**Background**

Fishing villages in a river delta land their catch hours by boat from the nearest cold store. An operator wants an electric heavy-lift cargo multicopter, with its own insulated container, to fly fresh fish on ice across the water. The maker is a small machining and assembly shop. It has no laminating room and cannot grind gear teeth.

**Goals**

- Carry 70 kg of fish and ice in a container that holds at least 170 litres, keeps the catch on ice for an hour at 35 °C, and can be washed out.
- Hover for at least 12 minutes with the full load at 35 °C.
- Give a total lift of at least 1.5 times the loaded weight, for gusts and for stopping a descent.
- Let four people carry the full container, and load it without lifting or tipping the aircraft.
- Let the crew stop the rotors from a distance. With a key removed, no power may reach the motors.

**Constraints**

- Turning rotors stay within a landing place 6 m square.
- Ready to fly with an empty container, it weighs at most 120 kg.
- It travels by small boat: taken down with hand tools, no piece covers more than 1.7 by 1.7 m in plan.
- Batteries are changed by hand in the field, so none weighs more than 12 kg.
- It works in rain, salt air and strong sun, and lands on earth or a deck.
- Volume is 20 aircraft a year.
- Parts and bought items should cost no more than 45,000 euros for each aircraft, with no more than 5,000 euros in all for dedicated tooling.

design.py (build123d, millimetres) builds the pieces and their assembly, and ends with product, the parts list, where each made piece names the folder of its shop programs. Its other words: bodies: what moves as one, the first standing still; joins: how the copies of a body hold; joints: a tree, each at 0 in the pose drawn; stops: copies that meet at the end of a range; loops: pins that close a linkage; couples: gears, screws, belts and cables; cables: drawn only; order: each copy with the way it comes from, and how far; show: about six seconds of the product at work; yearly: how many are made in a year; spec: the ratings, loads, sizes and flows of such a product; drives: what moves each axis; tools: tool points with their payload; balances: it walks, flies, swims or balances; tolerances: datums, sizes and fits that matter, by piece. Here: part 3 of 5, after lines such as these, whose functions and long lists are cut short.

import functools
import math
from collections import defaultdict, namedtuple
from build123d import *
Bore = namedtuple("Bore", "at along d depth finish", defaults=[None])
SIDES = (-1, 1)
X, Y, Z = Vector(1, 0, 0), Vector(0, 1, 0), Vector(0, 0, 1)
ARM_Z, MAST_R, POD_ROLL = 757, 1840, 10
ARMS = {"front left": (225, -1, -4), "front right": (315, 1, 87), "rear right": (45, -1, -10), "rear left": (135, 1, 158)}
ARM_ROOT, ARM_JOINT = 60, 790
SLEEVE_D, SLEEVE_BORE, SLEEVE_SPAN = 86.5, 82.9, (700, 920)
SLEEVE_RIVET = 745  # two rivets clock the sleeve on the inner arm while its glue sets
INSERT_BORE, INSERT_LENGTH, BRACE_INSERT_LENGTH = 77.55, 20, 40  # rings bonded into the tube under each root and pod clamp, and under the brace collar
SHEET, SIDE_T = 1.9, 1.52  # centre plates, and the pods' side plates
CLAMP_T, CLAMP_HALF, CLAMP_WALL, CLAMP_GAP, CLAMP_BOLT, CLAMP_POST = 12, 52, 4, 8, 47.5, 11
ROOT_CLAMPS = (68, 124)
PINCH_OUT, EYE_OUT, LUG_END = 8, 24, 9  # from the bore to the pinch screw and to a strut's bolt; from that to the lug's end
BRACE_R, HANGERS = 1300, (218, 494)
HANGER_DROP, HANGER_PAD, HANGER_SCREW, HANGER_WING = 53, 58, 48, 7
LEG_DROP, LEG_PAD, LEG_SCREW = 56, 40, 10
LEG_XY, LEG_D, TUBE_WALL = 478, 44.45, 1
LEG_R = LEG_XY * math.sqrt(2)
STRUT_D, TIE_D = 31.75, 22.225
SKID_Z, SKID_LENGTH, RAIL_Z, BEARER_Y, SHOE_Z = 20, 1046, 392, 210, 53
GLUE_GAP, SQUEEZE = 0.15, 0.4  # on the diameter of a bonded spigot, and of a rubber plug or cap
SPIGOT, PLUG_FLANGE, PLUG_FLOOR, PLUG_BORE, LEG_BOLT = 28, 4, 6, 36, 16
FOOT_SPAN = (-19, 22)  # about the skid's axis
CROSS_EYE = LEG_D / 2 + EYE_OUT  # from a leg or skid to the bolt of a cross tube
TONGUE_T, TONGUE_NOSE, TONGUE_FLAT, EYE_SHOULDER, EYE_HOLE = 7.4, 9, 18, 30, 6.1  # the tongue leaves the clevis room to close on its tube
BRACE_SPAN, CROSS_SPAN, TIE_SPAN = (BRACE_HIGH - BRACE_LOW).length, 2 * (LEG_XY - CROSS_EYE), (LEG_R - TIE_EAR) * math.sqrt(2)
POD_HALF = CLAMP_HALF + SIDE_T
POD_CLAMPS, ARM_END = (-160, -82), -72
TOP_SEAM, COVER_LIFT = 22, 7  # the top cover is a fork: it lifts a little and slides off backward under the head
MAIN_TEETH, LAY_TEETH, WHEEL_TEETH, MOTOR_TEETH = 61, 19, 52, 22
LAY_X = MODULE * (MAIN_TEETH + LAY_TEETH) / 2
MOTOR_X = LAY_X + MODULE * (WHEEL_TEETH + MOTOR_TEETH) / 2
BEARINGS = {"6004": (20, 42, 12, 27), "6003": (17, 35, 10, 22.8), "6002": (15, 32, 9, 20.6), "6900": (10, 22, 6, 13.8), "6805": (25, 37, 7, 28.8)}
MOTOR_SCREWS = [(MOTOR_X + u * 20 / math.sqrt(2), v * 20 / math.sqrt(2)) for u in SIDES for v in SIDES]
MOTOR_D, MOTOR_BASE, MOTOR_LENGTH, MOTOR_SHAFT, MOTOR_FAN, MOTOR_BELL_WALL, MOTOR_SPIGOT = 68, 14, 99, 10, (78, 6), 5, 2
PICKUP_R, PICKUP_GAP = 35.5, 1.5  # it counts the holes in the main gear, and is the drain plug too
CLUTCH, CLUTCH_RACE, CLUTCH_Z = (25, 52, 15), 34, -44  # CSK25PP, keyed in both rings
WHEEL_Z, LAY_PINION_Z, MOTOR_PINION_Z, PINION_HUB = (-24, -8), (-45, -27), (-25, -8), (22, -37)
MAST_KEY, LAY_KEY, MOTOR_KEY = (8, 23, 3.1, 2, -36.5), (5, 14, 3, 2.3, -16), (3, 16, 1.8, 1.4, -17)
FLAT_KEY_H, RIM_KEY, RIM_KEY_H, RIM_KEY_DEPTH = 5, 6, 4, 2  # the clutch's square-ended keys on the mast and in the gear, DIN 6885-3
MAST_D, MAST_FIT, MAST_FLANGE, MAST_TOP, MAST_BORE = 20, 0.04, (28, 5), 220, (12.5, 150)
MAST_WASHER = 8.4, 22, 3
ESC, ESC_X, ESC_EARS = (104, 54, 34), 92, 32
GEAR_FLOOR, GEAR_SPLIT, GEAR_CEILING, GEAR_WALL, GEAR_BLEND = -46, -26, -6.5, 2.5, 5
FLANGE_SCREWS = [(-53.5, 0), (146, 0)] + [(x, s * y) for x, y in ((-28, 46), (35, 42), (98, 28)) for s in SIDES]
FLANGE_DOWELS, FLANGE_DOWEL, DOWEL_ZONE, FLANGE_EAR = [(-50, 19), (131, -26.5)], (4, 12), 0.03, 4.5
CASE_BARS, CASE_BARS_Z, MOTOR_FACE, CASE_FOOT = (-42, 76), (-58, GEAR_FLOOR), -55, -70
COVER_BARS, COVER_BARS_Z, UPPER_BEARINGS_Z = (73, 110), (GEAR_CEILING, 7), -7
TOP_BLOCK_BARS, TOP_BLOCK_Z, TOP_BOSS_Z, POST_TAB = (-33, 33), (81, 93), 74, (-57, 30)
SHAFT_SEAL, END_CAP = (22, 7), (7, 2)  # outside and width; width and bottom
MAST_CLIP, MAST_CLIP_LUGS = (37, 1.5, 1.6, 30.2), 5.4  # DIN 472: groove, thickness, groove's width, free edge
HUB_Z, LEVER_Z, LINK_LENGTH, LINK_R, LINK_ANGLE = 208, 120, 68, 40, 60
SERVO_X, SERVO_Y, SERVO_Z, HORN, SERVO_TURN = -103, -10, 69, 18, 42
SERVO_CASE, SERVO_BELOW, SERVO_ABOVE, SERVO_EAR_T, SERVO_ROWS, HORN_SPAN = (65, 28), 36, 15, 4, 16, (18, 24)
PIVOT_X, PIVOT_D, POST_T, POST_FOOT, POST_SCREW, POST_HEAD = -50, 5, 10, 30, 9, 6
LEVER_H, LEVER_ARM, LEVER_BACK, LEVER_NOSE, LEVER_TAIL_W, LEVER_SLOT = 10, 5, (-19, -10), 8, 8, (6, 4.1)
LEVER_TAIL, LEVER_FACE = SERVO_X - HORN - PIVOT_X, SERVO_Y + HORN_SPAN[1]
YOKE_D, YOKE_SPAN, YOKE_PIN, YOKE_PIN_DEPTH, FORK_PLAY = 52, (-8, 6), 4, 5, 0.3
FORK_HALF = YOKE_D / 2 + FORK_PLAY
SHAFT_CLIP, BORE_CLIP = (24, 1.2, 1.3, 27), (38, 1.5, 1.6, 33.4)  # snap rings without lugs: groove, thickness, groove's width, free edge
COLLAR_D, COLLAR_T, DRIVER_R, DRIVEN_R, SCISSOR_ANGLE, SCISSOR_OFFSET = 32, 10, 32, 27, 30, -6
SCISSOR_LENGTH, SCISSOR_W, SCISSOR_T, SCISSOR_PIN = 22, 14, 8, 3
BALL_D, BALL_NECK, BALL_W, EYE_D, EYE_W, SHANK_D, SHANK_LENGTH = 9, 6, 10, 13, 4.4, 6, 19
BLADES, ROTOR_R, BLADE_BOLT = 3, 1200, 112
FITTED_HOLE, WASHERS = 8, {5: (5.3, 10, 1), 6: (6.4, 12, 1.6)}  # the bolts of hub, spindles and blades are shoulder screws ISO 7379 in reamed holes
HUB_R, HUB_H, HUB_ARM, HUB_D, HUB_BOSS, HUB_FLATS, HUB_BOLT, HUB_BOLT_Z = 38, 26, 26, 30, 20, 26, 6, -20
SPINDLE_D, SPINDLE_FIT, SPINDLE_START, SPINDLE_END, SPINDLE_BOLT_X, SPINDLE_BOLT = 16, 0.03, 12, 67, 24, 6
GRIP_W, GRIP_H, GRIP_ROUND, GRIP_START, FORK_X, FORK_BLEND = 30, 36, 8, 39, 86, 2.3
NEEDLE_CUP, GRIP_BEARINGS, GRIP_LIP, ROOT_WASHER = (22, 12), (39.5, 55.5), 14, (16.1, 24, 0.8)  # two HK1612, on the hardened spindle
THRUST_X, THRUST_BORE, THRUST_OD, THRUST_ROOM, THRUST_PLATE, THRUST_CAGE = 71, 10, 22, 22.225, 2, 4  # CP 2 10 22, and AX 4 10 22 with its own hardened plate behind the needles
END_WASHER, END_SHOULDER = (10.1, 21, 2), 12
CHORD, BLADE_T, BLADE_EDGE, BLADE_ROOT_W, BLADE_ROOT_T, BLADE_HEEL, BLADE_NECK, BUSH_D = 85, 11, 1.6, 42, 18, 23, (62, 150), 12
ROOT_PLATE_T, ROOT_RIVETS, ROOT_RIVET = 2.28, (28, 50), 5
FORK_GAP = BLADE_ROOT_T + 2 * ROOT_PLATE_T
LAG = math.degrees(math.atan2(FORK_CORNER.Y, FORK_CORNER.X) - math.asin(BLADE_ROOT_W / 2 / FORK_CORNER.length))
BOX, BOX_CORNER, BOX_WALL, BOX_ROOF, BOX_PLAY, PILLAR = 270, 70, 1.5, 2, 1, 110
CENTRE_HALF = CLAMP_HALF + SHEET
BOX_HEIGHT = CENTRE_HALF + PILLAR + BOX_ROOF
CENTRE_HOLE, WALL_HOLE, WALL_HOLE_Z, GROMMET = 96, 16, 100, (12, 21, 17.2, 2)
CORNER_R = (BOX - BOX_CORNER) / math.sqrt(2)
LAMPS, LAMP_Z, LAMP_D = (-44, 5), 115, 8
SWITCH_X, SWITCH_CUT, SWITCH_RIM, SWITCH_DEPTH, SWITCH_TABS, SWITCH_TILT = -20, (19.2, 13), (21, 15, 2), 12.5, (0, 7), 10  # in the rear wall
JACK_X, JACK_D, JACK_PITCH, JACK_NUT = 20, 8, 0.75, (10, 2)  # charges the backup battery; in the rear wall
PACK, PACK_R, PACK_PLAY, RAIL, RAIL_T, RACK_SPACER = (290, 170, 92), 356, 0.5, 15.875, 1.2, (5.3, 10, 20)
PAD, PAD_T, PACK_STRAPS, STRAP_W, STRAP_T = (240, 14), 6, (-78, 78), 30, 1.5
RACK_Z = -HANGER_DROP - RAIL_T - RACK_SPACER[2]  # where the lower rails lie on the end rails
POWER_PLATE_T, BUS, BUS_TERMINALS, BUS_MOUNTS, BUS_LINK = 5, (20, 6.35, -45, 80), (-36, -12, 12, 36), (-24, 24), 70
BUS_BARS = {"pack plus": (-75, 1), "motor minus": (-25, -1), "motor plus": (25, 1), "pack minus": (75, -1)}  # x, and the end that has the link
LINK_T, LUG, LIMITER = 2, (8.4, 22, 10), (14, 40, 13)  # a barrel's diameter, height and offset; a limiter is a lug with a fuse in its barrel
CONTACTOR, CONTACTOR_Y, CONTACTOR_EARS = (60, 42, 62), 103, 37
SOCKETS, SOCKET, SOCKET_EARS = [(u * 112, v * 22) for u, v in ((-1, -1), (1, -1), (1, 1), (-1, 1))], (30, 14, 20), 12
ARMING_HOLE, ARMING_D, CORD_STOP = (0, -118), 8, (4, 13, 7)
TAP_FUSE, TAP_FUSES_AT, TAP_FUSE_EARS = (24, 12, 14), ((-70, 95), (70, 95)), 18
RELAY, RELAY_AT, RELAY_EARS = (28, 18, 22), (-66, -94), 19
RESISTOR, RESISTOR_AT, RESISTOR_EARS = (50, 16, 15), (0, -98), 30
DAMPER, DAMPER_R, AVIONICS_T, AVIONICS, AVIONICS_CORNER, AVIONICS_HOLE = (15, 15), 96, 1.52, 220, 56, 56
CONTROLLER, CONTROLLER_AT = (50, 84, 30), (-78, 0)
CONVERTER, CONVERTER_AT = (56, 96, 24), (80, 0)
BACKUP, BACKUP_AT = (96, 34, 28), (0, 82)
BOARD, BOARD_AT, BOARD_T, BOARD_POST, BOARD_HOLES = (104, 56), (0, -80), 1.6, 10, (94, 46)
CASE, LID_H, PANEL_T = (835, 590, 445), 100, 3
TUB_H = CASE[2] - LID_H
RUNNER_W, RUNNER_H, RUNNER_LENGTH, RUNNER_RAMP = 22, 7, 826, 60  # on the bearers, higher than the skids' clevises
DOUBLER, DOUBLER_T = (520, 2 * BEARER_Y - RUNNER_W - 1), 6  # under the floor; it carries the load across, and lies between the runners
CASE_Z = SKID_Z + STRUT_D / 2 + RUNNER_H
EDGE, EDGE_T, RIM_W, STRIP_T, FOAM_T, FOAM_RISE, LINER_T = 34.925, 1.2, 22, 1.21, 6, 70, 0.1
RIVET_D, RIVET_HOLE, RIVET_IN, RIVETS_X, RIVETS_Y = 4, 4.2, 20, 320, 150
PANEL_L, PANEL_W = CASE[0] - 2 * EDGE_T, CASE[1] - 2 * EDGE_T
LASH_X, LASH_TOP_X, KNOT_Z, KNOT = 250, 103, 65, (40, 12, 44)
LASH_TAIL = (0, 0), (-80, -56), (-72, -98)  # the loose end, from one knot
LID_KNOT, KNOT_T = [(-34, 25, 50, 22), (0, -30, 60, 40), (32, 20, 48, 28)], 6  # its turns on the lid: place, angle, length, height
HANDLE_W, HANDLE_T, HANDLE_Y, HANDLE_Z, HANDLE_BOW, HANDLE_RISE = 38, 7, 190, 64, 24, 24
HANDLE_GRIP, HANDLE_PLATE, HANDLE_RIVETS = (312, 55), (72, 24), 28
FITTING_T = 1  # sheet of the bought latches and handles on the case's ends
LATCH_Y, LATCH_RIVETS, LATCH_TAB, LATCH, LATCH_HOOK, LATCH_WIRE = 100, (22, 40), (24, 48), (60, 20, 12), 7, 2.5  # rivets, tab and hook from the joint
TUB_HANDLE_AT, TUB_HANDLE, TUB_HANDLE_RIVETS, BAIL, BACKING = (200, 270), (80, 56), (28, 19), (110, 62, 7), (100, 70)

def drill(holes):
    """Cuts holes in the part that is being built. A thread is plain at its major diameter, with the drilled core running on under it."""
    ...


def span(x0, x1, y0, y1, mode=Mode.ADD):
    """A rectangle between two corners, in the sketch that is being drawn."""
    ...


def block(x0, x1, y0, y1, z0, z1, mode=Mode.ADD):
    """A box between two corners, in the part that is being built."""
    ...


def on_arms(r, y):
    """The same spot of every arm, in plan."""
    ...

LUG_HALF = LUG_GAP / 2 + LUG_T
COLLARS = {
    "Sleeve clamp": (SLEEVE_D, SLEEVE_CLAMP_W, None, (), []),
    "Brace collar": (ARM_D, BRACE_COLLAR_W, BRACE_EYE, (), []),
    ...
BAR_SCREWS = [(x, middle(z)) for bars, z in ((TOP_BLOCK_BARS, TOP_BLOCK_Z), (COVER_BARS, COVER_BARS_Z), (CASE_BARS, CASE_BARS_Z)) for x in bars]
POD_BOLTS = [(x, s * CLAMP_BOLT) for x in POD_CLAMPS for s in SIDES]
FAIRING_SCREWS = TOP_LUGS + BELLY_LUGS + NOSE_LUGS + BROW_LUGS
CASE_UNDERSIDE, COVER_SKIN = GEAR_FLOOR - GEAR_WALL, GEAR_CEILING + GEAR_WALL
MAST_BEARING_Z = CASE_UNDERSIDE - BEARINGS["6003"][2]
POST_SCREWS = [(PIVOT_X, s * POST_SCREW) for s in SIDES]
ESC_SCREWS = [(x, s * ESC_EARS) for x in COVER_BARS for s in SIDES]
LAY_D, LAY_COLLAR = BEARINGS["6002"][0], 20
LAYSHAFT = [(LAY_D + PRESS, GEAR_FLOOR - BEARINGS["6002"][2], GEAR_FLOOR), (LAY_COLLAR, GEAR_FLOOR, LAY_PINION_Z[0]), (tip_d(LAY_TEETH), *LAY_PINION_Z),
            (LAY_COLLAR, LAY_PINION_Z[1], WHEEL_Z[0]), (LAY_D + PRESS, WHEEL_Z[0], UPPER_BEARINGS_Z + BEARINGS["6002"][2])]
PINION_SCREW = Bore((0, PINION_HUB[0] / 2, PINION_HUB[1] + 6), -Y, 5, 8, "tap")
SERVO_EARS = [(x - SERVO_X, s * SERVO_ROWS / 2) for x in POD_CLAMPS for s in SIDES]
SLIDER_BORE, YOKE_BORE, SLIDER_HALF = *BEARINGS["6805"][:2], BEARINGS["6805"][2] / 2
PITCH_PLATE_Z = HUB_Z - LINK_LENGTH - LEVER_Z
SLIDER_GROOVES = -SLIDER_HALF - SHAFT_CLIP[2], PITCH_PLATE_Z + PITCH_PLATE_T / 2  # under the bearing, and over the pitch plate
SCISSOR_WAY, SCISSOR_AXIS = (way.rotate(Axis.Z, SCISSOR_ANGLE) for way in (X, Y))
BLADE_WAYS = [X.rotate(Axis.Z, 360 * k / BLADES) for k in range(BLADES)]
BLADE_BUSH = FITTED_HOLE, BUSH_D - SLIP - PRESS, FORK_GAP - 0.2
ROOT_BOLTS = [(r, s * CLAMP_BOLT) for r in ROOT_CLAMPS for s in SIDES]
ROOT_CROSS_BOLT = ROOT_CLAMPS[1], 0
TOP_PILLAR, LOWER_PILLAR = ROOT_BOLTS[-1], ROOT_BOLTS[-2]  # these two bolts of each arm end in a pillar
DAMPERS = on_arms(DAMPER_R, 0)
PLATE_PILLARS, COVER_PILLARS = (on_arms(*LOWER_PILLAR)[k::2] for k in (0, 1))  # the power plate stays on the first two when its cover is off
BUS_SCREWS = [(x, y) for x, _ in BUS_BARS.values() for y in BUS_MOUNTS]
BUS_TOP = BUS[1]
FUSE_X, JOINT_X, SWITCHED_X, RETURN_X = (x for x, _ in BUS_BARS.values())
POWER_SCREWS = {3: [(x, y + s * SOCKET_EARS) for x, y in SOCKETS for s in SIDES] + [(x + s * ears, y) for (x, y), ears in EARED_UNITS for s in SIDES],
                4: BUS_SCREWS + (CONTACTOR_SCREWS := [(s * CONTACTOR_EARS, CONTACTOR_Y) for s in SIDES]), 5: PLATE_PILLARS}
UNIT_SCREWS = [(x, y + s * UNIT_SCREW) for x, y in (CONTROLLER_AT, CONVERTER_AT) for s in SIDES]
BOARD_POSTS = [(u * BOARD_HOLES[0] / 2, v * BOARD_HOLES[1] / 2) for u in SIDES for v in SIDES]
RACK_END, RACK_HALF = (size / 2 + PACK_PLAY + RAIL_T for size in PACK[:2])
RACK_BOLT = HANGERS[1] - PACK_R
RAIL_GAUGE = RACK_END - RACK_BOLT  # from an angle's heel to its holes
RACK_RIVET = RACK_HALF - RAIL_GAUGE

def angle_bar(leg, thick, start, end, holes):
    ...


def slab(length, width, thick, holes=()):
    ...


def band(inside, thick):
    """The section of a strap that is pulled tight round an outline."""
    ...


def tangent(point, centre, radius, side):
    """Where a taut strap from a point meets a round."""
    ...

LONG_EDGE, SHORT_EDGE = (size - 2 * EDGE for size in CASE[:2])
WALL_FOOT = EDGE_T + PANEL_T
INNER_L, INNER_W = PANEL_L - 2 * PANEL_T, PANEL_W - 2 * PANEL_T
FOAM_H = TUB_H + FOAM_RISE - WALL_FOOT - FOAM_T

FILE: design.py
def rivet_rows(height):
    return RIVET_IN, height - RIM_W / 2


def wall_rivets(size, inner, height):
    """Along and up a wall: for the uprights, the edging and the rim."""
    return [(s * x, z) for s in SIDES for x in (inner, size / 2 - RIVET_IN) for z in rivet_rows(height)]


FLOOR_RIVETS = [(u * x, v * y) for u in SIDES for v in SIDES for x, y in ((RIVETS_X, CASE[1] / 2 - RIVET_IN), (CASE[0] / 2 - RIVET_IN, RIVETS_Y))]
HANDLE_HOLES = [(leg * HANDLE_Y + s * HANDLE_RIVETS, HANDLE_Z) for leg in SIDES for s in SIDES]
TUB_HANDLES = [(s * TUB_HANDLE_AT[0], TUB_HANDLE_AT[1]) for s in SIDES]
BACKING_HOLES = [(u * TUB_HANDLE_RIVETS[0], v * TUB_HANDLE_RIVETS[1]) for u in SIDES for v in SIDES]
TUB_HANDLE_HOLES = [(x + u, z + v) for x, z in TUB_HANDLES for u, v in BACKING_HOLES]


def latch_holes(height):
    return [(s * LATCH_Y, height - back) for s in SIDES for back in LATCH_RIVETS]


def wall(length, height, rivets):
    return slab(length, height - WALL_FOOT, PANEL_T, [(x, z - WALL_FOOT) for x, z in rivets])


def make_floor_panel():
    return slab(PANEL_L, PANEL_W, PANEL_T, [(x, y + PANEL_W / 2) for x, y in FLOOR_RIVETS])


def make_floor_doubler():
    return slab(*DOUBLER, DOUBLER_T)


def runner_section():
    """About the bearer's axis."""
    seat_r = (STRUT_D + GLUE_GAP) / 2
    with BuildSketch() as section:
        span(-RUNNER_W / 2, RUNNER_W / 2, math.sqrt(seat_r**2 - (RUNNER_W / 2) ** 2), STRUT_D / 2 + RUNNER_H)
        Circle(seat_r, mode=Mode.SUBTRACT)
    return section.sketch


def make_runner():
    """Its ends are ramps, which would meet the bearer's top RUNNER_LENGTH apart."""
    with BuildPart() as runner:
        extrude(runner_section(), amount=RUNNER_LENGTH, both=True)
        for s in SIDES:
            split(bisect_by=Plane((0, STRUT_D / 2, s * RUNNER_LENGTH / 2), z_dir=(s * Z).rotate(Axis.X, -s * RUNNER_RAMP)), keep=Keep.BOTTOM)
    return runner.part


def make_tub_side():
    return wall(PANEL_L, TUB_H, wall_rivets(CASE[0], RIVETS_X, TUB_H))


def make_tub_end():
    return wall(INNER_W, TUB_H, wall_rivets(CASE[1], RIVETS_Y, TUB_H) + latch_holes(TUB_H) + TUB_HANDLE_HOLES)


def make_lid_side():
    return wall(PANEL_L, LID_H, wall_rivets(CASE[0], RIVETS_X, LID_H))


def make_lid_end():
    return wall(INNER_W, LID_H, wall_rivets(CASE[1], RIVETS_Y, LID_H) + latch_holes(LID_H) + HANDLE_HOLES)


# edging: from, to, and its rivets, along z
EDGINGS = {"Long edging": (-LONG_EDGE / 2, LONG_EDGE / 2, (-RIVETS_X, RIVETS_X)), "Short edging": (-SHORT_EDGE / 2, SHORT_EDGE / 2, (-RIVETS_Y, RIVETS_Y)),
           "Tub corner": (0, TUB_H, rivet_rows(TUB_H)), "Lid corner": (0, LID_H, rivet_rows(LID_H))}


def edging_holes(name):
    return [Bore(leg * RIVET_IN + Z * z, into, RIVET_HOLE, EDGE_T + 1) for z in EDGINGS[name][2] for leg, into in ((X, Y), (Y, X))]


def edging(name):
    return angle_bar(EDGE, EDGE_T, *EDGINGS[name][:2], edging_holes(name))


def make_long_edging():
    return edging("Long edging")


def make_short_edging():
    return edging("Short edging")


def make_tub_corner():
    return edging("Tub corner")


def make_lid_corner():
    return edging("Lid corner")


def rim_strip(length, rivet):
    return slab(length, RIM_W, STRIP_T, [(s * rivet, RIM_W / 2) for s in SIDES])


def make_long_rim():
    return rim_strip(LONG_EDGE, RIVETS_X)


def make_short_rim():
    """With a tab for each latch or catch."""
    with BuildPart() as rim:
        add(rim_strip(SHORT_EDGE, RIVETS_Y))
        for s in SIDES:
            block(s * LATCH_Y - LATCH_TAB[0] / 2, s * LATCH_Y + LATCH_TAB[0] / 2, RIM_W - LATCH_TAB[1], 0, 0, STRIP_T)
        drill([Bore((x, y, 0), Z, RIVET_HOLE, STRIP_T) for x, y in latch_holes(RIM_W)])
    return rim.part


def make_backing_plate():
    with BuildPart() as plate:
        with BuildSketch():
            RectangleRounded(*BACKING, 8)
            with Locations(BACKING_HOLES):
                Circle(RIVET_HOLE / 2, mode=Mode.SUBTRACT)
        extrude(amount=STRIP_T)
    return plate.part


def make_tub_handle():
    """Plate, knuckle and hanging bail as one piece"""
    (width, drop, bar), hinge = BAIL, 4
    with BuildPart() as handle:
        with BuildSketch():
            RectangleRounded(*TUB_HANDLE, 6)
            with Locations(BACKING_HOLES):
                Circle(RIVET_HOLE / 2, mode=Mode.SUBTRACT)
        extrude(amount=FITTING_T)
        with Locations(Plane((0, hinge, bar / 2 + 2.2), z_dir=X)):
            Cylinder(bar / 2 + 2, TUB_HANDLE[0])
        with BuildSketch(Plane.XY.offset(2.2)):
            with Locations((0, hinge + bar / 2 - drop / 2)):
                RectangleRounded(width, drop, 2 * bar)
                RectangleRounded(width - 2 * bar, drop - 2 * bar, bar, mode=Mode.SUBTRACT)
        extrude(amount=bar)
    return handle.part


def latch_plate(width, start):
    """Lies on a rim's tab, from start to its end; y = 0 is the lid's joint."""
    block(-width / 2, width / 2, -LATCH_TAB[1] + 2, -start, 0, FITTING_T)
    drill([Bore((0, -back, 0), Z, RIVET_HOLE, FITTING_T) for back in LATCH_RIVETS])


def make_latch():
    """Base, lever and wire bail, shut past centre, as one piece"""
    length, width, height = LATCH
    lever, end = width - 2 * LATCH_WIRE - 2, LATCH_HOOK + LATCH_WIRE
    with BuildPart() as latch:
        block(-lever / 2, lever / 2, end - length, -LATCH_HOOK, height - FITTING_T, height)
        for s in SIDES:
            block(s * (lever / 2 - FITTING_T), s * lever / 2, -LATCH_TAB[1] + 2, -LATCH_HOOK, 0, height)
        drill([Bore((0, -back, height), -Z, 2 * RIVET_D + 0.5, FITTING_T) for back in LATCH_RIVETS])
        latch_plate(lever, LATCH_HOOK)
        with BuildSketch(Plane.XY.offset(2 * FITTING_T + 1)):
            with Locations((0, -end / 4)):
                RectangleRounded(width, 2.5 * end, 4)
                RectangleRounded(width - 2 * LATCH_WIRE, 2.5 * end - 2 * LATCH_WIRE, 1.5, mode=Mode.SUBTRACT)
        extrude(amount=LATCH_WIRE)
    return latch.part


def make_catch_plate():
    top = 2 * FITTING_T + 1 + LATCH_WIRE + 0.5
    with BuildPart() as catch:
        latch_plate(LATCH[1], LATCH_HOOK - FITTING_T)
        block(-5, 5, -LATCH_HOOK, FITTING_T - LATCH_HOOK, 0, top + FITTING_T)
        block(-5, 5, -LATCH_HOOK - 1.5, -LATCH_HOOK, top, top + FITTING_T)
    return catch.part


def make_floor_lining():
    return slab(INNER_L, INNER_W, FOAM_T)


def make_side_lining():
    return slab(INNER_L, FOAM_H, FOAM_T)


def make_end_lining():
    return slab(INNER_W - 2 * FOAM_T, FOAM_H, FOAM_T)


def make_case_liner():
    x, y = INNER_L / 2 - FOAM_T, INNER_W / 2 - FOAM_T
    with BuildPart() as liner:
        block(-x, x, -y, y, 0, FOAM_H)
        block(LINER_T - x, x - LINER_T, LINER_T - y, y - LINER_T, LINER_T, FOAM_H, Mode.SUBTRACT)
    return liner.part


def make_case_handle():
    """Drawn from the middle of the lid's top."""
    wall_x, lying, (grip_x, grip_y) = PANEL_L / 2, STRAP_T + HANDLE_T / 2, HANDLE_GRIP
    bow_x = CASE[0] / 2 + HANDLE_BOW + 1
    with BuildPart() as handle:
        with BuildSketch(Plane.XZ):
            with BuildLine():
                FilletPolyline((wall_x, -HANDLE_Z), (bow_x, -HANDLE_Z), (bow_x, HANDLE_RISE), (grip_x + HANDLE_W, lying), (grip_x - HANDLE_W, lying), radius=HANDLE_BOW)
            trace(line_width=HANDLE_T)
        extrude(amount=CASE[1] / 2, both=True)
        with BuildSketch():
            with BuildLine():
                leg = [(bow_x + HANDLE_W, HANDLE_Y), (wall_x - HANDLE_BOW, HANDLE_Y), (grip_x, grip_y)]
                FilletPolyline(*leg, *[(x, -y) for x, y in leg[::-1]], radius=HANDLE_W)
            trace(line_width=HANDLE_W)
        extrude(amount=LID_H, both=True, mode=Mode.INTERSECT)
        with BuildSketch(Plane.YZ.offset(wall_x)):
            with Locations(*[(s * HANDLE_Y, -HANDLE_Z) for s in SIDES]):
                RectangleRounded(*HANDLE_PLATE, 4)
        extrude(amount=STRIP_T)
        drill([Bore((wall_x, y, -z), X, RIVET_HOLE, STRIP_T) for y, z in HANDLE_HOLES])
    return handle.part


def make_lashing_strap():
    """One turn round the case and under both bearers, tied on the lid, then from a knot on each side slantwise up the wall and straight over the lid."""
    half, top, bearer = CASE[1] / 2, CASE[2], (BEARER_Y, SKID_Z - CASE_Z)
    leave, under = tangent((half, 0), bearer, STRUT_D / 2, -1), Vector(bearer) - Y * STRUT_D / 2
    between = Vector(bearer) + ((leave + under) / 2 - Vector(bearer)).normalized() * STRUT_D / 2
    across = lambda p, s: (s * p.X, p.Y)
    with BuildSketch(Plane.YZ) as inside:
        with BuildLine():
            Polyline(across(leave, -1), (-half, 0), (-half, top), (half, top), (half, 0), leave)
            for s in SIDES:
                ThreePointArc(*(across(p, s) for p in (leave, between, under)))
            Line(across(under, -1), under)
        make_face()
    turn = Plane.YZ * band(inside.sketch_local, STRAP_T)
    with BuildPart() as slant:
        extrude(turn, amount=CASE[0] / 2, both=True)
        with BuildSketch(Plane.XZ):
            run = LASH_TOP_X - LASH_X
            Polygon((-STRAP_W / 2, KNOT_Z), (STRAP_W / 2, KNOT_Z), (run + STRAP_W / 2, top + 2 * STRAP_T), (run - STRAP_W / 2, top + 2 * STRAP_T), align=None)
        extrude(amount=CASE[1], both=True, mode=Mode.INTERSECT)
    with BuildPart() as strap:
        extrude(turn, amount=STRAP_W / 2, both=True)
        add(slant.part)
        for s in SIDES:
            with BuildSketch(Plane((0, s * (half + STRAP_T / 2), KNOT_Z), x_dir=X, z_dir=s * Y)):
                Ellipse(KNOT[0] / 2, KNOT[2] / 2 + 2)
            extrude(amount=KNOT[1])
        for y, angle, length, height in LID_KNOT:
            with BuildSketch(Plane((0, y, top + (STRAP_T + height) / 2), x_dir=X.rotate(Axis.Z, angle), z_dir=-Y.rotate(Axis.Z, angle))):
                SlotOverall(length, height)
                SlotOverall(length - 2 * KNOT_T, height - 2 * KNOT_T, mode=Mode.SUBTRACT)
            extrude(amount=STRAP_W / 3, both=True)
        with BuildSketch(Plane((0, half + 2 * STRAP_T, KNOT_Z), x_dir=X, z_dir=-Y)):
            with BuildLine():
                ThreePointArc(*LASH_TAIL)
            trace(line_width=STRAP_W / 2)
        extrude(amount=-STRAP_T)
    return strap.part


def make_lid_strap():
    """Holds a handle's grip down to the lashing, out of the rotors' wash; drawn from the middle of the lid's top."""
    with BuildSketch() as grip:
        with Locations((HANDLE_GRIP[0], STRAP_T + HANDLE_T / 2)):
            Rectangle(HANDLE_W, HANDLE_T)
    with BuildPart() as strap:
        with BuildSketch(Plane.XZ):
            add(band(grip.sketch, STRAP_T))
            span(LASH_X + STRAP_W / 2, HANDLE_GRIP[0], 0, STRAP_T)
        extrude(amount=STRAP_W / 2, both=True)
    return strap.part


# ======================================================================== Layout and order of assembly
# Cap screws are class 12.9. Every screw without a locknut goes in with threadlocker, and every dowel with retaining compound.
# The M5 screws across a slit take 4 N m where an insert backs the tube, and 2.5 N m elsewhere.

places, bodies, joins, cables = defaultdict(list), defaultdict(list, frame=[]), [], []
joints, loops, couples, drives, stops = [], [], [], [], []


def spot(at=(0, 0, 0), z=Z, x=None):
    return Location(Plane(at, x_dir=x, z_dir=z))


def turn(angle):
    return Location((0, 0, 0), (0, 0, angle))


def point(frame, at):
    return list((frame * Location(Vector(at))).position)


def heading(frame, way):
    return list(((frame * Location(Vector(way))).position - frame.position).normalized())


def join(kind, *pairs):
    joins.extend([a, b, kind] for a, b in pairs)


def cable(d, colour, *stations):
    """stations: (frame, point, direction)"""
    cables.append({"d": d, "finish": f"{colour} rubber", "through": [["frame", point(frame, at), heading(frame, way)] for frame, at, way in stations]})

class Bench:
    """A sub-assembly: it places copies in its own frame and notes the steps in which they go together."""

    def __init__(self, name, frame, body="frame"):
        self.name, self.frame, self.body, self.steps = name, frame, body, []

    def place(self, piece, at=Location(), body=None):
        places[piece].append(self.frame * at)
        name = f"{piece}-{len(places[piece])}"
        bodies[body or self.body].append(name)
        return name

    def step(self, names, way=None, travel=150, **how):
        if way is not None:
            how = {"from": heading(self.frame, way), "travel": travel}
        self.steps.append({"put": names, **how})

    def put(self, piece, at=Location(), way=None, travel=150, body=None, **how):
        name = self.place(piece, at, body)
        self.step([name], way, travel, **how)
        return name

    def screw(self, piece, points, way, travel=60, body=None):
        """Screws, nuts, pins or rivets that come in from one side."""
        names = [self.place(piece, spot(at, way), body) for at in points]
        self.step(names, way, travel)
        return names

    def bearing(self, size, at, way, outer_body=None, inner_body=None, travel=60):
        rings = self.place(f"Bearing {size} outer ring", at, outer_body), self.place(f"Bearing {size} inner ring", at, inner_body)
        self.step(list(rings), way, travel)
        return rings

    def take(self, other, way=None, travel=200, **how):
        self.steps.append({"group": other.name, "steps": other.steps})
        self.step(["@" + other.name], way, travel, **how)

    def joint(self, name, kind, on, at, axis, **more):
        joints.append({"name": name, "type": kind, "on": on, "moves": name, "at": point(self.frame, at), "axis": heading(self.frame, axis), **more})

    def loop(self, first, second, at, axis, **more):
        loops.append({"between": [first, second], "at": point(self.frame, at), "axis": heading(self.frame, axis), **more})


def key_spot(x, shaft, key):
    return spot((x + shaft / 2 - key[2], 0, key[4]), X, Z)


def lay_gear_cover(pod):
    """The cover, and on it the tube and block that carry the mast's top. Returns the block and the lever's post."""
    bench, top = (Bench(f"{pod.name} {part}", pod.frame) for part in ("gear cover", "top block"))
    cover = bench.put("Gear cover")
    bench.screw("Breather", [(-PICKUP_R, 0, COVER_BARS_Z[1])], Z)
    column = bench.put("Mast tube", way=Z)
    pod.take(bench, Z, 300)
    pod.screw("Cap screw M4x30", [(x, y, COVER_SKIN) for x, y in FLANGE_SCREWS], Z)
    block_ = top.put("Top block")
    post = top.put("Lever post", spot((PIVOT_X, 0, TOP_BLOCK_Z[1]), X, Y), Z)
    top.screw("Cap screw M4x20", [(x, y, TOP_BLOCK_Z[0]) for x, y in POST_SCREWS], -Z)
    pod.take(top, Z)
    join("glue", (column, cover), (block_, column))  # with retaining compound; the block's sets when the side plates are on
    return block_, post


def lay_drive(pod, arm, head):
    """Gear case, motor, gears, mast and speed controller. The flange and the motor's screws are sealed, and the case takes 180 ml of oil ISO VG 68, without EP additives, on which the clutch would slip."""
    rotor, lay, motor = (f"{arm} {part}" for part in ("rotor", "layshaft", "motor"))
    case = pod.put("Gear case")
    outer, mast_lower = pod.bearing("6003", Pos(0, 0, MAST_BEARING_Z), -Z, inner_body=rotor)
    pod.put("Mast circlip", Pos(0, 0, MAST_BEARING_Z - MAST_CLIP[1]), -Z)
    seal = pod.put("Shaft seal", Pos(MOTOR_X, 0, GEAR_FLOOR - SHAFT_SEAL[1]), Z)
    dowels = pod.screw("Dowel 4x12", [(x, y, GEAR_SPLIT - FLANGE_DOWEL[1] / 2) for x, y in FLANGE_DOWELS], Z)
    pod.screw("Speed pickup", [(-PICKUP_R, 0, CASE_BARS_Z[0])], -Z)
    shaft = Pos(MOTOR_X, 0, 0) * turn(90)
    stator, bell = pod.place("Motor stator", Pos(MOTOR_X, 0, 0)), pod.place("Motor bell", shaft, motor)
    pod.step([stator, bell], -Z)
    pod.screw("Cap screw M4x16", [(x, y, GEAR_FLOOR) for x, y in MOTOR_SCREWS], Z)
    pod.put("Key 3x16", shaft * key_spot(0, MOTOR_SHAFT, MOTOR_KEY), Y, 15, motor)
    pinion = pod.put("Motor pinion", shaft, Z, body=motor)
    pod.put("Set screw M5x6", shaft * spot(PINION_SCREW.at, Y), -X, 20, motor)

    bench, wheel = Bench(f"{arm} mast", pod.frame, rotor), Bench(f"{arm} main gear", pod.frame * Pos(0, 0, CLUTCH_Z), rotor)
    gear = wheel.put("Main gear")
    clutch = wheel.place("Clutch outer ring"), wheel.place("Clutch inner ring", head)
    wheel.step(list(clutch), -Z)
    join("glue", (wheel.put("Key 6x15", Pos(CLUTCH[1] / 2 - RIM_KEY_DEPTH, 0, 0), -Z), gear))
    mast = bench.put("Mast", head)
    bench.put("Key 8x15", head * Pos(CLUTCH[0] / 2 - MAST_KEY[2], 0, CLUTCH_Z), (head * Location(X)).position)
    bench.take(wheel, -Z, 60)
    bench.put("Short spacer", Pos(0, 0, CASE_UNDERSIDE), -Z)
    plug = bench.put("Mast plug", Pos(0, 0, MAST_TOP), Z)
    gear_set = Bench(f"{arm} gear set", pod.frame)  # both shafts are meshed at the bench and lowered into the case together
    gear_set.take(bench)

    bench = Bench(f"{arm} second shaft", pod.frame * Pos(LAY_X, 0, 0), lay)
    layshaft = bench.put("Layshaft")
    bench.put("Key 5x14", key_spot(0, LAY_D, LAY_KEY), X, 15)
    lay_wheel = bench.put("Lay wheel", way=Z)
    bench.put("Layshaft shim", Pos(0, 0, WHEEL_Z[1]), Z)
    for z, way in ((LAYSHAFT[0][1], -Z), (UPPER_BEARINGS_Z, Z)):  # pressed on at the bench; their outer rings slide into seats H7 in case and cover
        join("press", (bench.bearing("6002", Pos(0, 0, z), way, outer_body="frame")[1], layshaft))
    gear_set.take(bench, X, 60)
    pod.take(gear_set, Z)
    pod.put("Mast washer", Pos(0, 0, MAST_BEARING_Z - MAST_WASHER[2]), -Z, body=rotor)
    pod.screw("Button screw M8x16", [(0, 0, MAST_BEARING_Z - MAST_WASHER[2])], -Z, body=rotor)
    cap = pod.put("End cap", Pos(0, 0, CASE_FOOT), -Z)
    join("press", (pod.bearing("6900", Pos(MOTOR_X, 0, UPPER_BEARINGS_Z), Z, inner_body=motor)[1], bell))  # its outer ring floats in the cover

    block_, post = lay_gear_cover(pod)
    top_outer, mast_upper = pod.bearing("6004", Pos(0, 0, TOP_BLOCK_Z[1] - BEARINGS["6004"][2]), Z, inner_body=rotor, travel=160)
    join("press", *[(part, case) for part in (outer, seal, cap, *dowels)], (top_outer, block_))
    join("press", (clutch[0], gear), (plug, mast), (mast_upper, mast), (mast_lower, mast))
    pod.put("Speed controller", Pos(ESC_X, 0, COVER_BARS_Z[1]), Z)
    pod.screw("Button screw M4x10", [(x, y, COVER_BARS_Z[1] + 3) for x, y in ESC_SCREWS], Z)

    for name, x in ((rotor, 0), (lay, LAY_X), (motor, MOTOR_X)):
        pod.joint(name, "hinge", "frame", (x, 0, CASE_UNDERSIDE), Z)
    couples.append({"follows": lay, "drive": rotor, "ratio": -MAIN_TEETH / LAY_TEETH, "between": [layshaft, gear]})
    couples.append({"follows": motor, "drive": lay, "ratio": -WHEEL_TEETH / MOTOR_TEETH, "between": [pinion, lay_wheel]})
    drives.append({"joint": rotor, "by": [stator, bell], "rated": 50, "peak": 93, "speed": 6480, "brake": False})
    return post


ROD_AT = Vector(SERVO_X - HORN, LEVER_FACE + BALL_W / 2, SERVO_Z)


def outside(spots, side):
    return [(x, side * POD_HALF, z) for x, z in spots]


def lay_pod_shell(pod, arm):
    """Side plates, arm clamps, and the servo with its push rod."""
    servo, rod_ = f"{arm} servo", f"{arm} push rod"
    pod.put("Side plate", spot((0, -CLAMP_HALF, 0), -Y, X), -Y)
    pod.screw("Button screw M4x12", outside(BAR_SCREWS, -1), -Y)
    for x in POD_CLAMPS:
        pod.put("Servo clamp", spot((x, 0, 0), -X, -Y), Y)
    pod.screw("Button screw M5x12", outside(POD_BOLTS, -1), -Y)
    at = spot((SERVO_X, SERVO_Y, SERVO_Z), Y, X)
    case, horn = pod.place("Servo case", at), pod.place("Servo horn", at, servo)
    pod.step([case, horn], Y)
    pod.screw("Button screw M4x12", [(SERVO_X + u, SERVO_Y + SERVO_EAR_T, SERVO_Z + v) for u, v in SERVO_EARS], Y)
    pod.step([pod.place("Push rod", Pos(ROD_AT), rod_), pod.place("Push rod ball", spot(ROD_AT, Y), servo),
              pod.place("Push rod ball", spot(ROD_AT + Z * (LEVER_Z - SERVO_Z), Y), f"{arm} lever")], Y)
    pod.screw("Button screw M4x16", [ROD_AT + Y * BALL_W / 2], Y, body=servo)
    pod.put("Side plate", spot((0, POD_HALF, 0), -Y, X), Y)
    pod.screw("Button screw M4x12", outside(BAR_SCREWS, 1), Y)
    pod.screw("Button screw M5x12", outside(POD_BOLTS[1::2], 1), Y)
    pod.screw("Cap screw M5x70", outside(POD_BOLTS[::2], 1), Y, 100)
    pod.joint(servo, "hinge", "frame", (SERVO_X, LEVER_FACE, SERVO_Z), Y, range=[-SERVO_TURN, SERVO_TURN])
    pod.joint(rod_, "hinge", servo, ROD_AT, Y)
    drives.append({"joint": servo, "by": [case, horn], "rated": 3, "peak": 8, "speed": 400, "brake": False})


def lay_fairings(pod):
    """They go on last, and come off with the head in place."""
    pod.put("Nose cover", way=X, travel=300)
    pod.put("Belly cover", way=-Z, travel=250)
    pod.put("Top cover", path=[[length * share for share in heading(pod.frame, way)] for way, length in ((Z, COVER_LIFT), (-X, 300))])
    for s in SIDES:
        pod.screw("Tapping screw 3.5x13", outside(FAIRING_SCREWS, s), s * Y)


def lay_slider(pod, arm, head, post):
    """The sleeve turns with the mast; the yoke round its bearing is held and lifted by the lever. Returns the pitch plate."""
    rotor, slider, yoke_body, lever = (f"{arm} {part}" for part in ("rotor", "slider", "yoke", "lever"))
    level = pod.frame * Pos(0, 0, LEVER_Z)
    bench, held = Bench(f"{arm} pitch slider", level, slider), Bench(f"{arm} yoke ring", level, yoke_body)
    sleeve = bench.put("Slider sleeve")
    plate = bench.put("Pitch plate", head * Pos(0, 0, PITCH_PLATE_Z), Z)
    bench.put("Shaft snap ring", Pos(0, 0, SLIDER_GROOVES[1]), Z)
    yoke = held.put("Yoke")
    outer, inner = held.bearing("6805", Pos(0, 0, -SLIDER_HALF), -Z, inner_body=slider)
    held.put("Bore snap ring", Pos(0, 0, -SLIDER_HALF - BORE_CLIP[1]), -Z)
    bench.take(held, -Z)
    bench.put("Shaft snap ring", Pos(0, 0, -SLIDER_HALF - SHAFT_CLIP[1]), -Z)
    pod.put("Pitch lever", Pos(PIVOT_X, 0, LEVER_Z), Z, body=lever)
    pivot = pod.put("Dowel 5x60", spot((PIVOT_X, -30, LEVER_Z), Y), Y)
    pod.screw("Button screw M4x16", [ROD_AT + Z * (LEVER_Z - SERVO_Z) + Y * BALL_W / 2], Y, body=lever)
    pod.take(bench, Z)
    for s in SIDES:
        join("press", (pod.screw("Dowel 4x12", [(0, s * (YOKE_D / 2 - YOKE_PIN_DEPTH), LEVER_Z)], s * Y, body=yoke_body)[0], yoke))
    join("press", (plate, sleeve), (outer, yoke), (inner, sleeve), (pivot, post))
    pod.joint(slider, "slide", rotor, (0, 0, LEVER_Z), Z)
    pod.joint(yoke_body, "hinge", slider, (0, 0, LEVER_Z), Z)
    pod.joint(lever, "hinge", "frame", (PIVOT_X, FORK_HALF + LEVER_ARM / 2, LEVER_Z), Y)
    pod.loop(f"{arm} push rod", lever, ROD_AT + Z * (LEVER_Z - SERVO_Z), Y)
    pod.loop(lever, yoke_body, (0, FORK_HALF + LEVER_ARM / 2, LEVER_Z), Y, type="slot", along=heading(pod.frame, X))
    return plate


def lay_fitted_bolt(bench, piece, at, way, across, nut=6):
    """A shoulder screw a little shorter than what it passes through, so that its nut clamps."""
    bench.screw(piece, [at + way * across / 2], way)
    bench.screw(f"Washer M{nut}", [at - way * across / 2], -way)
    bench.screw(f"Locknut M{nut}", [at - way * (across / 2 + WASHERS[nut][2])], -way)


def lay_scissors(mast_top, arm, plate):
    """The driver goes onto the mast with both scissors pinned to it; then their lower ends are pinned to the pitch plate."""
    driver_z = -HUB_H / 2 - HUB_BOSS - COLLAR_T / 2
    bench = Bench(f"{arm} driver", mast_top.frame, mast_top.body)
    driver, feet = bench.put("Drive collar", Pos(0, 0, driver_z)), []

    def pin(on, at, tongue, body):
        join("press", (on.put("Dowel 3x14", spot(at - SCISSOR_AXIS * SCISSOR_W / 2, SCISSOR_AXIS), -SCISSOR_AXIS, 20, body), tongue))

    for k, s in enumerate(SIDES, 1):
        upper, lower = f"{arm} scissor arm {k}", f"{arm} scissor link {k}"
        top, foot = (SCISSOR_WAY * s * r + SCISSOR_AXIS * SCISSOR_OFFSET + Z * z for r, z in ((DRIVER_R, driver_z), (DRIVEN_R, -LINK_LENGTH)))
        half = (top - foot) / 2
        knee = foot + half + SCISSOR_AXIS.cross(half).normalized() * s * math.sqrt(SCISSOR_LENGTH**2 - half.length**2)
        pair = Bench(f"{arm} scissor {k}", bench.frame)
        pair.put("Scissor arm", spot(top, SCISSOR_AXIS, knee - top), body=upper)
        pin(pair, knee, pair.put("Scissor link", spot(knee, SCISSOR_AXIS, foot - knee), foot - knee, 20, lower), lower)
        bench.take(pair, SCISSOR_WAY * s, 30)
        pin(bench, top, driver, bench.body)
        bench.joint(upper, "hinge", bench.body, top, SCISSOR_AXIS)
        bench.joint(lower, "hinge", upper, knee, SCISSOR_AXIS)
        bench.loop(lower, f"{arm} slider", foot, SCISSOR_AXIS)
        feet.append(foot)
    mast_top.take(bench, Z)
    for foot in feet:
        pin(mast_top, foot, plate, f"{arm} slider")
    mast_top.screw("Set screw M5x6", [SCISSOR_AXIS * ((MAST_D - MAST_FIT) / 2 + 6) + Z * driver_z], SCISSOR_AXIS)


def lay_head(pod, arm, head, sense, plate):
    """Scissors, hub, grips and links. Returns the frames of the blades."""
    rotor, slider = f"{arm} rotor", f"{arm} slider"
    frame = pod.frame * Pos(0, 0, HUB_Z) * head
    mast_top, bench = Bench(arm, frame, rotor), Bench(f"{arm} head", frame, rotor)
    mast_top.steps = pod.steps
    lay_scissors(mast_top, arm, plate)
    bench.put("Hub")
    blades, along = [], lambda x: spot((x, 0, 0), X, Z)
    axles = [Bench(arm, frame * spot(z=sense * Z, x=way), rotor) for way in BLADE_WAYS]
    for axle in axles:
        axle.steps = bench.steps
        axle.put("Spindle", along(0), X)
        lay_fitted_bolt(axle, "Shoulder screw 6x25", X * SPINDLE_BOLT_X, Y, HUB_ARM, nut=5)
    for k, axle in enumerate(axles):
        body = f"{arm} pitch {k + 1}"
        grip = Bench(f"{arm} grip {k + 1}", axle.frame, body)
        axle.put("Root washer", along(HUB_R), X)
        barrel = grip.put("Grip")
        join("press", *[(grip.put("Needle bearing", along(x), -X, 60), barrel) for x in GRIP_BEARINGS[::-1]])
        axle.take(grip, X)
        axle.step([grip.place("Thrust race", along(THRUST_X)), axle.place("Thrust needles", along(THRUST_X + THRUST_PLATE))], X)
        axle.put("End washer", along(THRUST_X + THRUST_PLATE + THRUST_CAGE), X)
        axle.screw("Shoulder screw 10x12", [(SPINDLE_END + END_SHOULDER, 0, 0)], X, 100)
        grip.joint(body, "hinge", rotor, (GRIP_BEARINGS[0], 0, 0), X)  # the link turns it 14 degrees each way
        blades.append((grip.frame, body, barrel))
    mast_top.take(bench, Z)
    lay_fitted_bolt(mast_top, "Shoulder screw 6x25", Z * HUB_BOLT_Z, Y, HUB_FLATS, nut=5)
    for k, way in enumerate(BLADE_WAYS):
        link, grip = f"{arm} link {k + 1}", blades[k][1]
        radial, side = way.rotate(Axis.Z, sense * LINK_ANGLE), way.rotate(Axis.Z, sense * 90)
        upper = radial * LINK_R
        lower = upper - Z * LINK_LENGTH
        upright = spot(lower, Z, radial.rotate(Axis.Z, -90))
        mast_top.step([mast_top.place("Pitch link" if sense > 0 else "Pitch link clockwise", upright, link), mast_top.place("Pitch link ball", spot(lower, radial), slider),
                       mast_top.place("Pitch link ball", spot(upper, side), grip)], radial + side, 100)
        mast_top.screw("Button screw M4x16", [lower + radial * BALL_W / 2], radial, body=slider)
        mast_top.screw("Button screw M4x16", [upper + side * BALL_W / 2], side, body=grip)
        mast_top.joint(link, "ball", slider, lower, Z)
        mast_top.loop(link, grip, upper, side, type="ball")
    return blades


def lay_blade(craft, frame, grip_body, grip, sense):
    """The bolt is drawn up to about 500 N: the blade stays put at rest, and swings into line as the rotor runs up."""
    body = grip_body.replace("pitch", "lag")
    at = frame * Pos(BLADE_BOLT, 0, 0)
    bench, fork = Bench(body.replace("lag", "blade"), at, body), Bench(body, at, grip_body)
    fork.steps = craft.steps
    blade = bench.put("Blade")
    glued = [bench.put("Blade tail", way=-Y), bench.put("Blade nose", way=Y), bench.put("Blade bush", Pos(0, 0, -BLADE_BUSH[2] / 2), Z)]
    plates = [bench.put("Root plate", spot(s * Z * BLADE_ROOT_T / 2, s * Z, X), s * Z) for s in SIDES]
    join("glue", *[(part, blade) for part in glued + plates])  # with epoxy; after painting, the three blades of a rotor are matched to 0.5 g m
    bench.screw("Root rivet", [(x, 0, sense * FORK_GAP / 2) for x in ROOT_RIVETS], sense * Z)
    fork.take(bench, X, 100)
    lay_fitted_bolt(fork, "Shoulder screw 8x35", Vector(), sense * Z, GRIP_H)
    fork.joint(body, "hinge", grip_body, (0, 0, 0), Z, range=[-round(LAG, 1), round(LAG, 1)], holds_by=[plates[0], grip])
    stops.extend({"joint": body, "at": s * round(LAG, 1), "between": [plates[0], grip]} for s in SIDES)


def wire_pod(frame):
    deck = COVER_BARS_Z[1]
    for y in (-9, 0, 9):
        cable(5.5, "black", (frame, (ESC_X + ESC[0] / 2, y, deck + 13), X), (frame, (186, y, -22), -Z), (frame, (MOTOR_X + MOTOR_D / 2 - 2, y, MOTOR_FACE - 8), -X))
    cable(3, "black", (frame, (-PICKUP_R, 0, CASE_BARS_Z[0] - 6), -Z), (frame, (-48, 8, -82), Y / 2 - X), (frame, (-62, 26, -62), Z + Y / 3), (frame, (-60, 38, -15), Z),
          (frame, (-20, 38, deck + 2), X), (frame, (ESC_X - ESC[0] / 2, 24, deck + 4), X))


def lay_pod(arm):
    """Returns the bench with the finished pod, and its blades' frames."""
    bearing, sense, blade_heading = ARMS[arm]
    pod = Bench(f"{arm} pod", Pos(0, 0, ARM_Z) * turn(bearing) * Location((MAST_R, 0, 0), (sense * POD_ROLL, 0, 0)))
    head = turn(blade_heading - bearing)
    post = lay_drive(pod, arm, head)
    lay_pod_shell(pod, arm)
    plate = lay_slider(pod, arm, head, post)
    wire_pod(pod.frame)
    blades = lay_head(pod, arm, head, sense, plate)
    lay_fairings(pod)
    return pod, blades


def lay_collar(bench, piece, at, way, travel, tube_copy):
    """A slit collar goes on with its pinch screw, which is tightened when all is lined up."""
    name = bench.put(piece, at, way, travel)
    out = (at * Location(Y)).position - at.position
    bench.screw("Cap screw M5x25", [(at * Pos(COLLARS[piece][0] / 2 + PINCH_OUT, LUG_HALF, 0)).position], out, 40)
    join("clamp", (name, tube_copy))
    return name


def lay_eye_bolt(bench, at, eye_x):
    out = (at * Location(Y)).position - at.position
    bench.screw("Cap screw M6x25", [(at * Pos(eye_x, LUG_HALF, 0)).position], out, 40)


def strut(name, frame, piece, end, start, finish, flat):
    """A tube with an end fitting bonded into each end, between two bolts that lie along flat."""
    start, finish = Vector(start), Vector(finish)
    way = (finish - start).normalized()
    bench = Bench(name, frame)
    tube_copy = bench.put(piece, spot(start + way * EYE_SHOULDER, way))
    for at, inward in ((start, way), (finish, -way)):
        join("glue", (bench.put(end, spot(at, inward, flat.cross(inward)), -inward), tube_copy))
    return bench


def arm_frame(arm):
    return Pos(0, 0, ARM_Z) * turn(ARMS[arm][0])


def on_arm(r, lugs=Z):
    return spot((r, 0, 0), X, lugs)


def lay_rack(bench, arm):
    """The lower tier is riveted into a frame; four screws hold it, the spacers and the upper rails under the hangers."""
    tier = Bench(f"{arm} battery frame", bench.frame * Pos(PACK_R, 0, RACK_Z))
    tier.step([tier.place("End rail", spot((s * RACK_END, 0, 0), -s * Y, -s * X)) for s in SIDES])
    for s in SIDES:
        lower = tier.put("Lower rail", spot((0, s * RACK_HALF, RAIL_T), s * X, -s * Y), Z)
        tier.screw("Rack rivet", [(end * RACK_BOLT, s * RACK_RIVET, RAIL_T) for end in SIDES], Z, 20)
        join("glue", (tier.put("Battery pad", Pos(0, s * (PACK[1] - PAD[1]) / 2 - PAD[1] / 2, -PAD_T), -Z), lower))
    bolts = [(r, s * HANGER_SCREW) for r in HANGERS for s in SIDES]
    bench.step([bench.place("Upper rail", spot((PACK_R, s * (HANGER_SCREW + RAIL_GAUGE), -HANGER_DROP - RAIL_T), -s * X, -s * Y)) for s in SIDES], -Z)
    bench.screw("Rack spacer", [(r, y, -HANGER_DROP - RAIL_T) for r, y in bolts], -Z)
    bench.take(tier, -Z)
    bench.screw("Button screw M5x30", [(r, y, RACK_Z - RAIL_T) for r, y in bolts], -Z)


def lay_inner_arm(arm):
    """The tube with its hangers, battery rack, leg collar and sleeve."""
    bench = Bench(f"{arm} inner arm", arm_frame(arm))
    inner = bench.put("Inner arm", on_arm(ARM_ROOT))
    inserts = [bench.put("Tube insert", on_arm(r), -X) for r in (ROOT_CROSS_BOLT[0] - INSERT_LENGTH / 2, ARM_ROOT)]
    join("glue", *[(insert, inner) for insert in inserts])
    join("press", (bench.put("Tube bush", on_arm(ARM_ROOT), -X), inserts[1]))
    join("clamp", *[(bench.put("Arm clamp", on_arm(r), -X), inner) for r in ROOT_CLAMPS[::-1]])
    for r in HANGERS:
        lay_collar(bench, "Battery hanger", on_arm(r), X, ARM_JOINT, inner)
    lay_rack(bench, arm)
    lay_collar(bench, "Leg collar", on_arm(LEG_R), X, 200, inner)
    bench.put("Leg plug", spot((LEG_R, 0, -LEG_DROP), -Z, X), -Z)
    bench.screw("Cap screw M6x14", [(LEG_R, s * LEG_SCREW, -LEG_DROP - PLUG_FLOOR) for s in SIDES], -Z)
    sleeve = bench.put("Arm sleeve", on_arm(SLEEVE_SPAN[0]), X, 200)
    join("glue", (sleeve, inner))
    for s in SIDES:
        bench.screw("Sleeve rivet", [(SLEEVE_RIVET, s * SLEEVE_D / 2, 0)], s * Y, 20)
    return bench, inner, sleeve


def lay_centre_plate(bench):
    plate = bench.put("Centre plate")
    join("glue", (bench.put("Edge trim", in_place="wound"), plate))  # a strip, pushed on round the hole's edge


def lay_centre(craft):
    """The inner arms are bolted between two plates. Returns each arm's tube and sleeve."""
    level = Pos(0, 0, ARM_Z)
    bottom = Bench("lower centre plate", level * Pos(0, 0, -CENTRE_HALF))
    lay_centre_plate(bottom)
    craft.take(bottom)
    roots = {}
    for arm in ARMS:
        bench, *roots[arm] = lay_inner_arm(arm)
        craft.take(bench, Z, 300)
    top = Bench("upper centre plate", level * Pos(0, 0, CLAMP_HALF))
    lay_centre_plate(top)
    top.screw("Damper", [(x, y, SHEET) for x, y in DAMPERS], Z)
    top.screw("Locknut M4", [(x, y, 0) for x, y in DAMPERS], -Z)
    craft.take(top, Z)
    at = lambda bolts, s: [(x, y, ARM_Z + s * CENTRE_HALF) for bolt in bolts for x, y in on_arms(*bolt)]
    craft.screw("Cap screw M5x120", at([*ROOT_BOLTS[:-1], ROOT_CROSS_BOLT], 1), Z, 150)
    craft.screw("Cap screw M5x120", at([TOP_PILLAR], -1), -Z, 130)
    craft.screw("Locknut M5", at([*ROOT_BOLTS[:2], ROOT_CROSS_BOLT], -1), -Z)
    craft.screw("Pillar", at([TOP_PILLAR], 1), Z)
    craft.screw("Pillar", at([LOWER_PILLAR], -1), -Z)
    return roots


POWER_Z, AVIONICS_Z = ARM_Z - CENTRE_HALF - PILLAR, ARM_Z + CENTRE_HALF + DAMPER[1]


def lug_at(bar, y):
    """A lug's place on a bus bar; its barrel lies toward the middle."""
    x = BUS_BARS[bar][0]
    return spot((x, y, BUS_TOP), Z, -X if x > 0 else X)


def lay_power(craft):
    """Pack sockets, bus bars, fuse, contactor and shunt on an insulating plate in the lower enclosure."""
    bench = Bench("power plate", Pos(0, 0, POWER_Z))
    bench.put("Power plate")
    bench.step([bench.place("Bus bar", Pos(x, 0, 0) * turn(90 - 90 * end)) for x, end in BUS_BARS.values()], Z)
    bench.screw("Sunk screw M4x10", [(x, y, -POWER_PLATE_T) for x, y in BUS_SCREWS], -Z)
    bench.put("Contactor", Pos(0, CONTACTOR_Y, 0), Z)
    bench.screw("Sunk screw M4x16", [(x, y, -POWER_PLATE_T) for x, y in CONTACTOR_SCREWS], -Z)
    bench.screw("Locknut M4", [(x, y, 4) for x, y in CONTACTOR_SCREWS], Z)
    bench.put("Main fuse", Pos(FUSE_X, BUS_LINK, BUS_TOP), Z)
    bench.put("Current shunt", Pos(JOINT_X, -BUS_LINK, BUS_TOP), Z)
    bench.step([bench.place("Arm fuse" if bar == "motor plus" else "Cable lug", lug_at(bar, y)) for bar in BUS_BARS for y in BUS_TERMINALS], Z)
    terminals = [(x, y) for x, end in BUS_BARS.values() for y in (*BUS_TERMINALS, end * BUS_LINK)] + [(JOINT_X, BUS_LINK)]
    bench.screw("Cap screw M6x8", [(x, y, BUS_TOP + LINK_T) for x, y in terminals], Z)
    bench.put("Precharge resistor", Pos(*RESISTOR_AT, 0), Z)
    bench.put("Precharge relay", Pos(*RELAY_AT, 0), Z)
    bench.step([bench.place("Tap fuse", Pos(x, y, 0)) for x, y in TAP_FUSES_AT], Z)
    bench.put("Cord stop", Pos(*ARMING_HOLE, 0), Z)
    sockets = [bench.place("Pack socket", Pos(x, y, 0)) for x, y in SOCKETS]
    bench.step(sockets, Z)
    bench.screw("Sunk screw M3x16", [(x, y, -POWER_PLATE_T) for x, y in POWER_SCREWS[3]], -Z)
    bench.screw("Locknut M3", [(x, y, 3) for x, y in POWER_SCREWS[3]], Z)
    craft.take(bench, -Z, 200)
    craft.screw("Sunk screw M5x16", [(x, y, POWER_Z - POWER_PLATE_T) for x, y in PLATE_PILLARS], -Z)
    floor = POWER_Z - POWER_PLATE_T - BOX_ROOF
    craft.put("Lower enclosure", spot((0, 0, ARM_Z), -Z, X), -Z, 250)
    craft.screw("Button screw M5x16", [(x, y, floor) for x, y in COVER_PILLARS], -Z)
    return sockets


SWITCH_AT = spot((SWITCH_X, BOX / 2, LAMP_Z), Y, X)


def lay_avionics(craft):
    """Flight controller, interface board, converter and backup battery on a damped tray in the top enclosure."""
    bench = Bench("avionics tray", Pos(0, 0, AVIONICS_Z))
    tray = bench.put("Avionics tray")
    posts = [(BOARD_AT[0] + x, BOARD_AT[1] + y) for x, y in BOARD_POSTS]
    names = [bench.place("Board post", Pos(x, y, 0)) for x, y in posts]
    bench.step(names, -Z)
    join("press", *[(post, tray) for post in names])
    bench.put("Interface board", Pos(*BOARD_AT, BOARD_POST), Z)
    bench.screw("Cap screw M3x8", [(x, y, BOARD_POST + BOARD_T) for x, y in posts], Z)
    for piece, at in (("Flight controller", CONTROLLER_AT), ("Converter", CONVERTER_AT), ("Backup battery", BACKUP_AT)):
        unit = bench.put(piece, Pos(*at, AVIONICS_T), Z)
    bench.screw("Button screw M4x6", [(x, y, 0) for x, y in UNIT_SCREWS], -Z)
    tie = bench.put("Backup tie", spot((*BACKUP_AT, AVIONICS_T + BACKUP[2]), X, Y), in_place="tied")
    join("tie", (tie, unit), (tie, tray))
    craft.take(bench, Z)
    craft.screw("Button screw M4x6", [(x, y, AVIONICS_Z + AVIONICS_T) for x, y in DAMPERS], Z)
    lid = Bench("top enclosure", Pos(0, 0, ARM_Z))
    shell = lid.put("Top enclosure")
    join("glue", *[(lamp, shell) for lamp in lid.screw("Status lamp", [(x, -BOX / 2, LAMP_Z) for x in LAMPS], -Y)])
    for x, y in on_arms(CORNER_R, 0):
        join("snap", (lid.screw("Grommet", [(x, y, WALL_HOLE_Z)], Vector(x, y), 20)[0], shell))
    lid.screw("Charge socket", [(JACK_X, BOX / 2, LAMP_Z)], Y, 30)
    lid.screw("Charge socket nut", [(JACK_X, BOX / 2 - BOX_WALL, LAMP_Z)], -Y, 30)
    pivot = SWITCH_AT * Pos(0, 0, SWITCH_RIM[2] / 2)
    switch = [lid.place("Switch housing", SWITCH_AT), lid.place("Switch rocker", pivot * Rot(0, -SWITCH_TILT, 0), "backup switch")]
    lid.step(switch, Y, 40)
    join("snap", (switch[0], shell))
    lid.joint("backup switch", "hinge", "frame", pivot.position, heading(SWITCH_AT, Y), range=[0, 2 * SWITCH_TILT], holds_by=switch)
    craft.take(lid, Z, 250)
    craft.screw("Button screw M5x12", [(x, y, ARM_Z + BOX_HEIGHT) for x, y in on_arms(*TOP_PILLAR)], Z)


def lay_landing_gear(craft):
    """Each skid is bonded to its two legs and bolted onto the leg plugs; rails and bearers join the two. Returns the bearers and the place of each brace's shoe."""
    shoes, rail_ends, bearer_ends = {}, [], []
    for sx in SIDES:
        side = Bench(f"{'left' if sx < 0 else 'right'} skid", Location())
        x = sx * LEG_XY
        skid = side.put("Skid", spot((x, -SKID_LENGTH / 2, SKID_Z), Y))
        for arm, (bearing, _, _) in ARMS.items():
            out = X.rotate(Axis.Z, bearing)
            if out.X * sx < 0:
                continue
            sy = round(math.copysign(1, out.Y))
            bearer_ends.append(spot((x, sy * BEARER_Y, SKID_Z), sx * Y, -sx * X))
            lay_collar(side, "Skid clevis", bearer_ends[-1], sy * Y, 400, skid)
            foot = side.put("Foot", Pos(x, sy * LEG_XY, SKID_Z), sy * Y)
            cap = side.put("Skid cap", spot((x, sy * SKID_LENGTH / 2, SKID_Z), sy * Y), sy * Y)
            leg = side.put("Leg", spot((x, sy * LEG_XY, SKID_Z + FOOT_SPAN[1]), Z, out), Z)
            shoes[arm] = spot((x, sy * LEG_XY, SHOE_Z), -sx * sy * Z, out)
            lay_collar(side, "Leg clevis", shoes[arm], Z, ARM_Z, leg)
            rail_ends.append(spot((x, sy * LEG_XY, RAIL_Z), -sx * sy * Z, -sx * X))
            lay_collar(side, "Leg clevis", rail_ends[-1], Z, ARM_Z, leg)
            join("glue", (foot, skid), (leg, foot))
            join("press", (cap, skid))
        craft.take(side, -Z, 100)
    for bearing, _, _ in ARMS.values():
        out = X.rotate(Axis.Z, bearing)
        for piece, s in (("Cap screw M6x55", 1), ("Locknut M6", -1)):
            craft.screw(piece, [out * (LEG_R + s * LEG_D / 2) + Z * (ARM_Z - LEG_DROP - PLUG_FLANGE - LEG_BOLT)], s * out)
    for name, y, z, flat, way in (("bearer", BEARER_Y, SKID_Z, Z, Y), ("rail", LEG_XY, RAIL_Z, Y, Z)):
        for s, end in zip(SIDES, ("front", "rear")):
            craft.take(strut(f"{end} {name}", Location(), "Cross tube", "Strut end", (-CROSS_SPAN / 2, s * y, z), (CROSS_SPAN / 2, s * y, z), flat), way, 60)
    for at in bearer_ends + rail_ends:
        lay_eye_bolt(craft, at, CROSS_EYE)
    bearers = ["Cross tube-1", "Cross tube-2"]
    join("glue", *[(craft.put("Runner", spot((0, s * BEARER_Y, SKID_Z), X, Y), Z, 40), bearer) for s, bearer in zip(SIDES, bearers)])
    return bearers, shoes
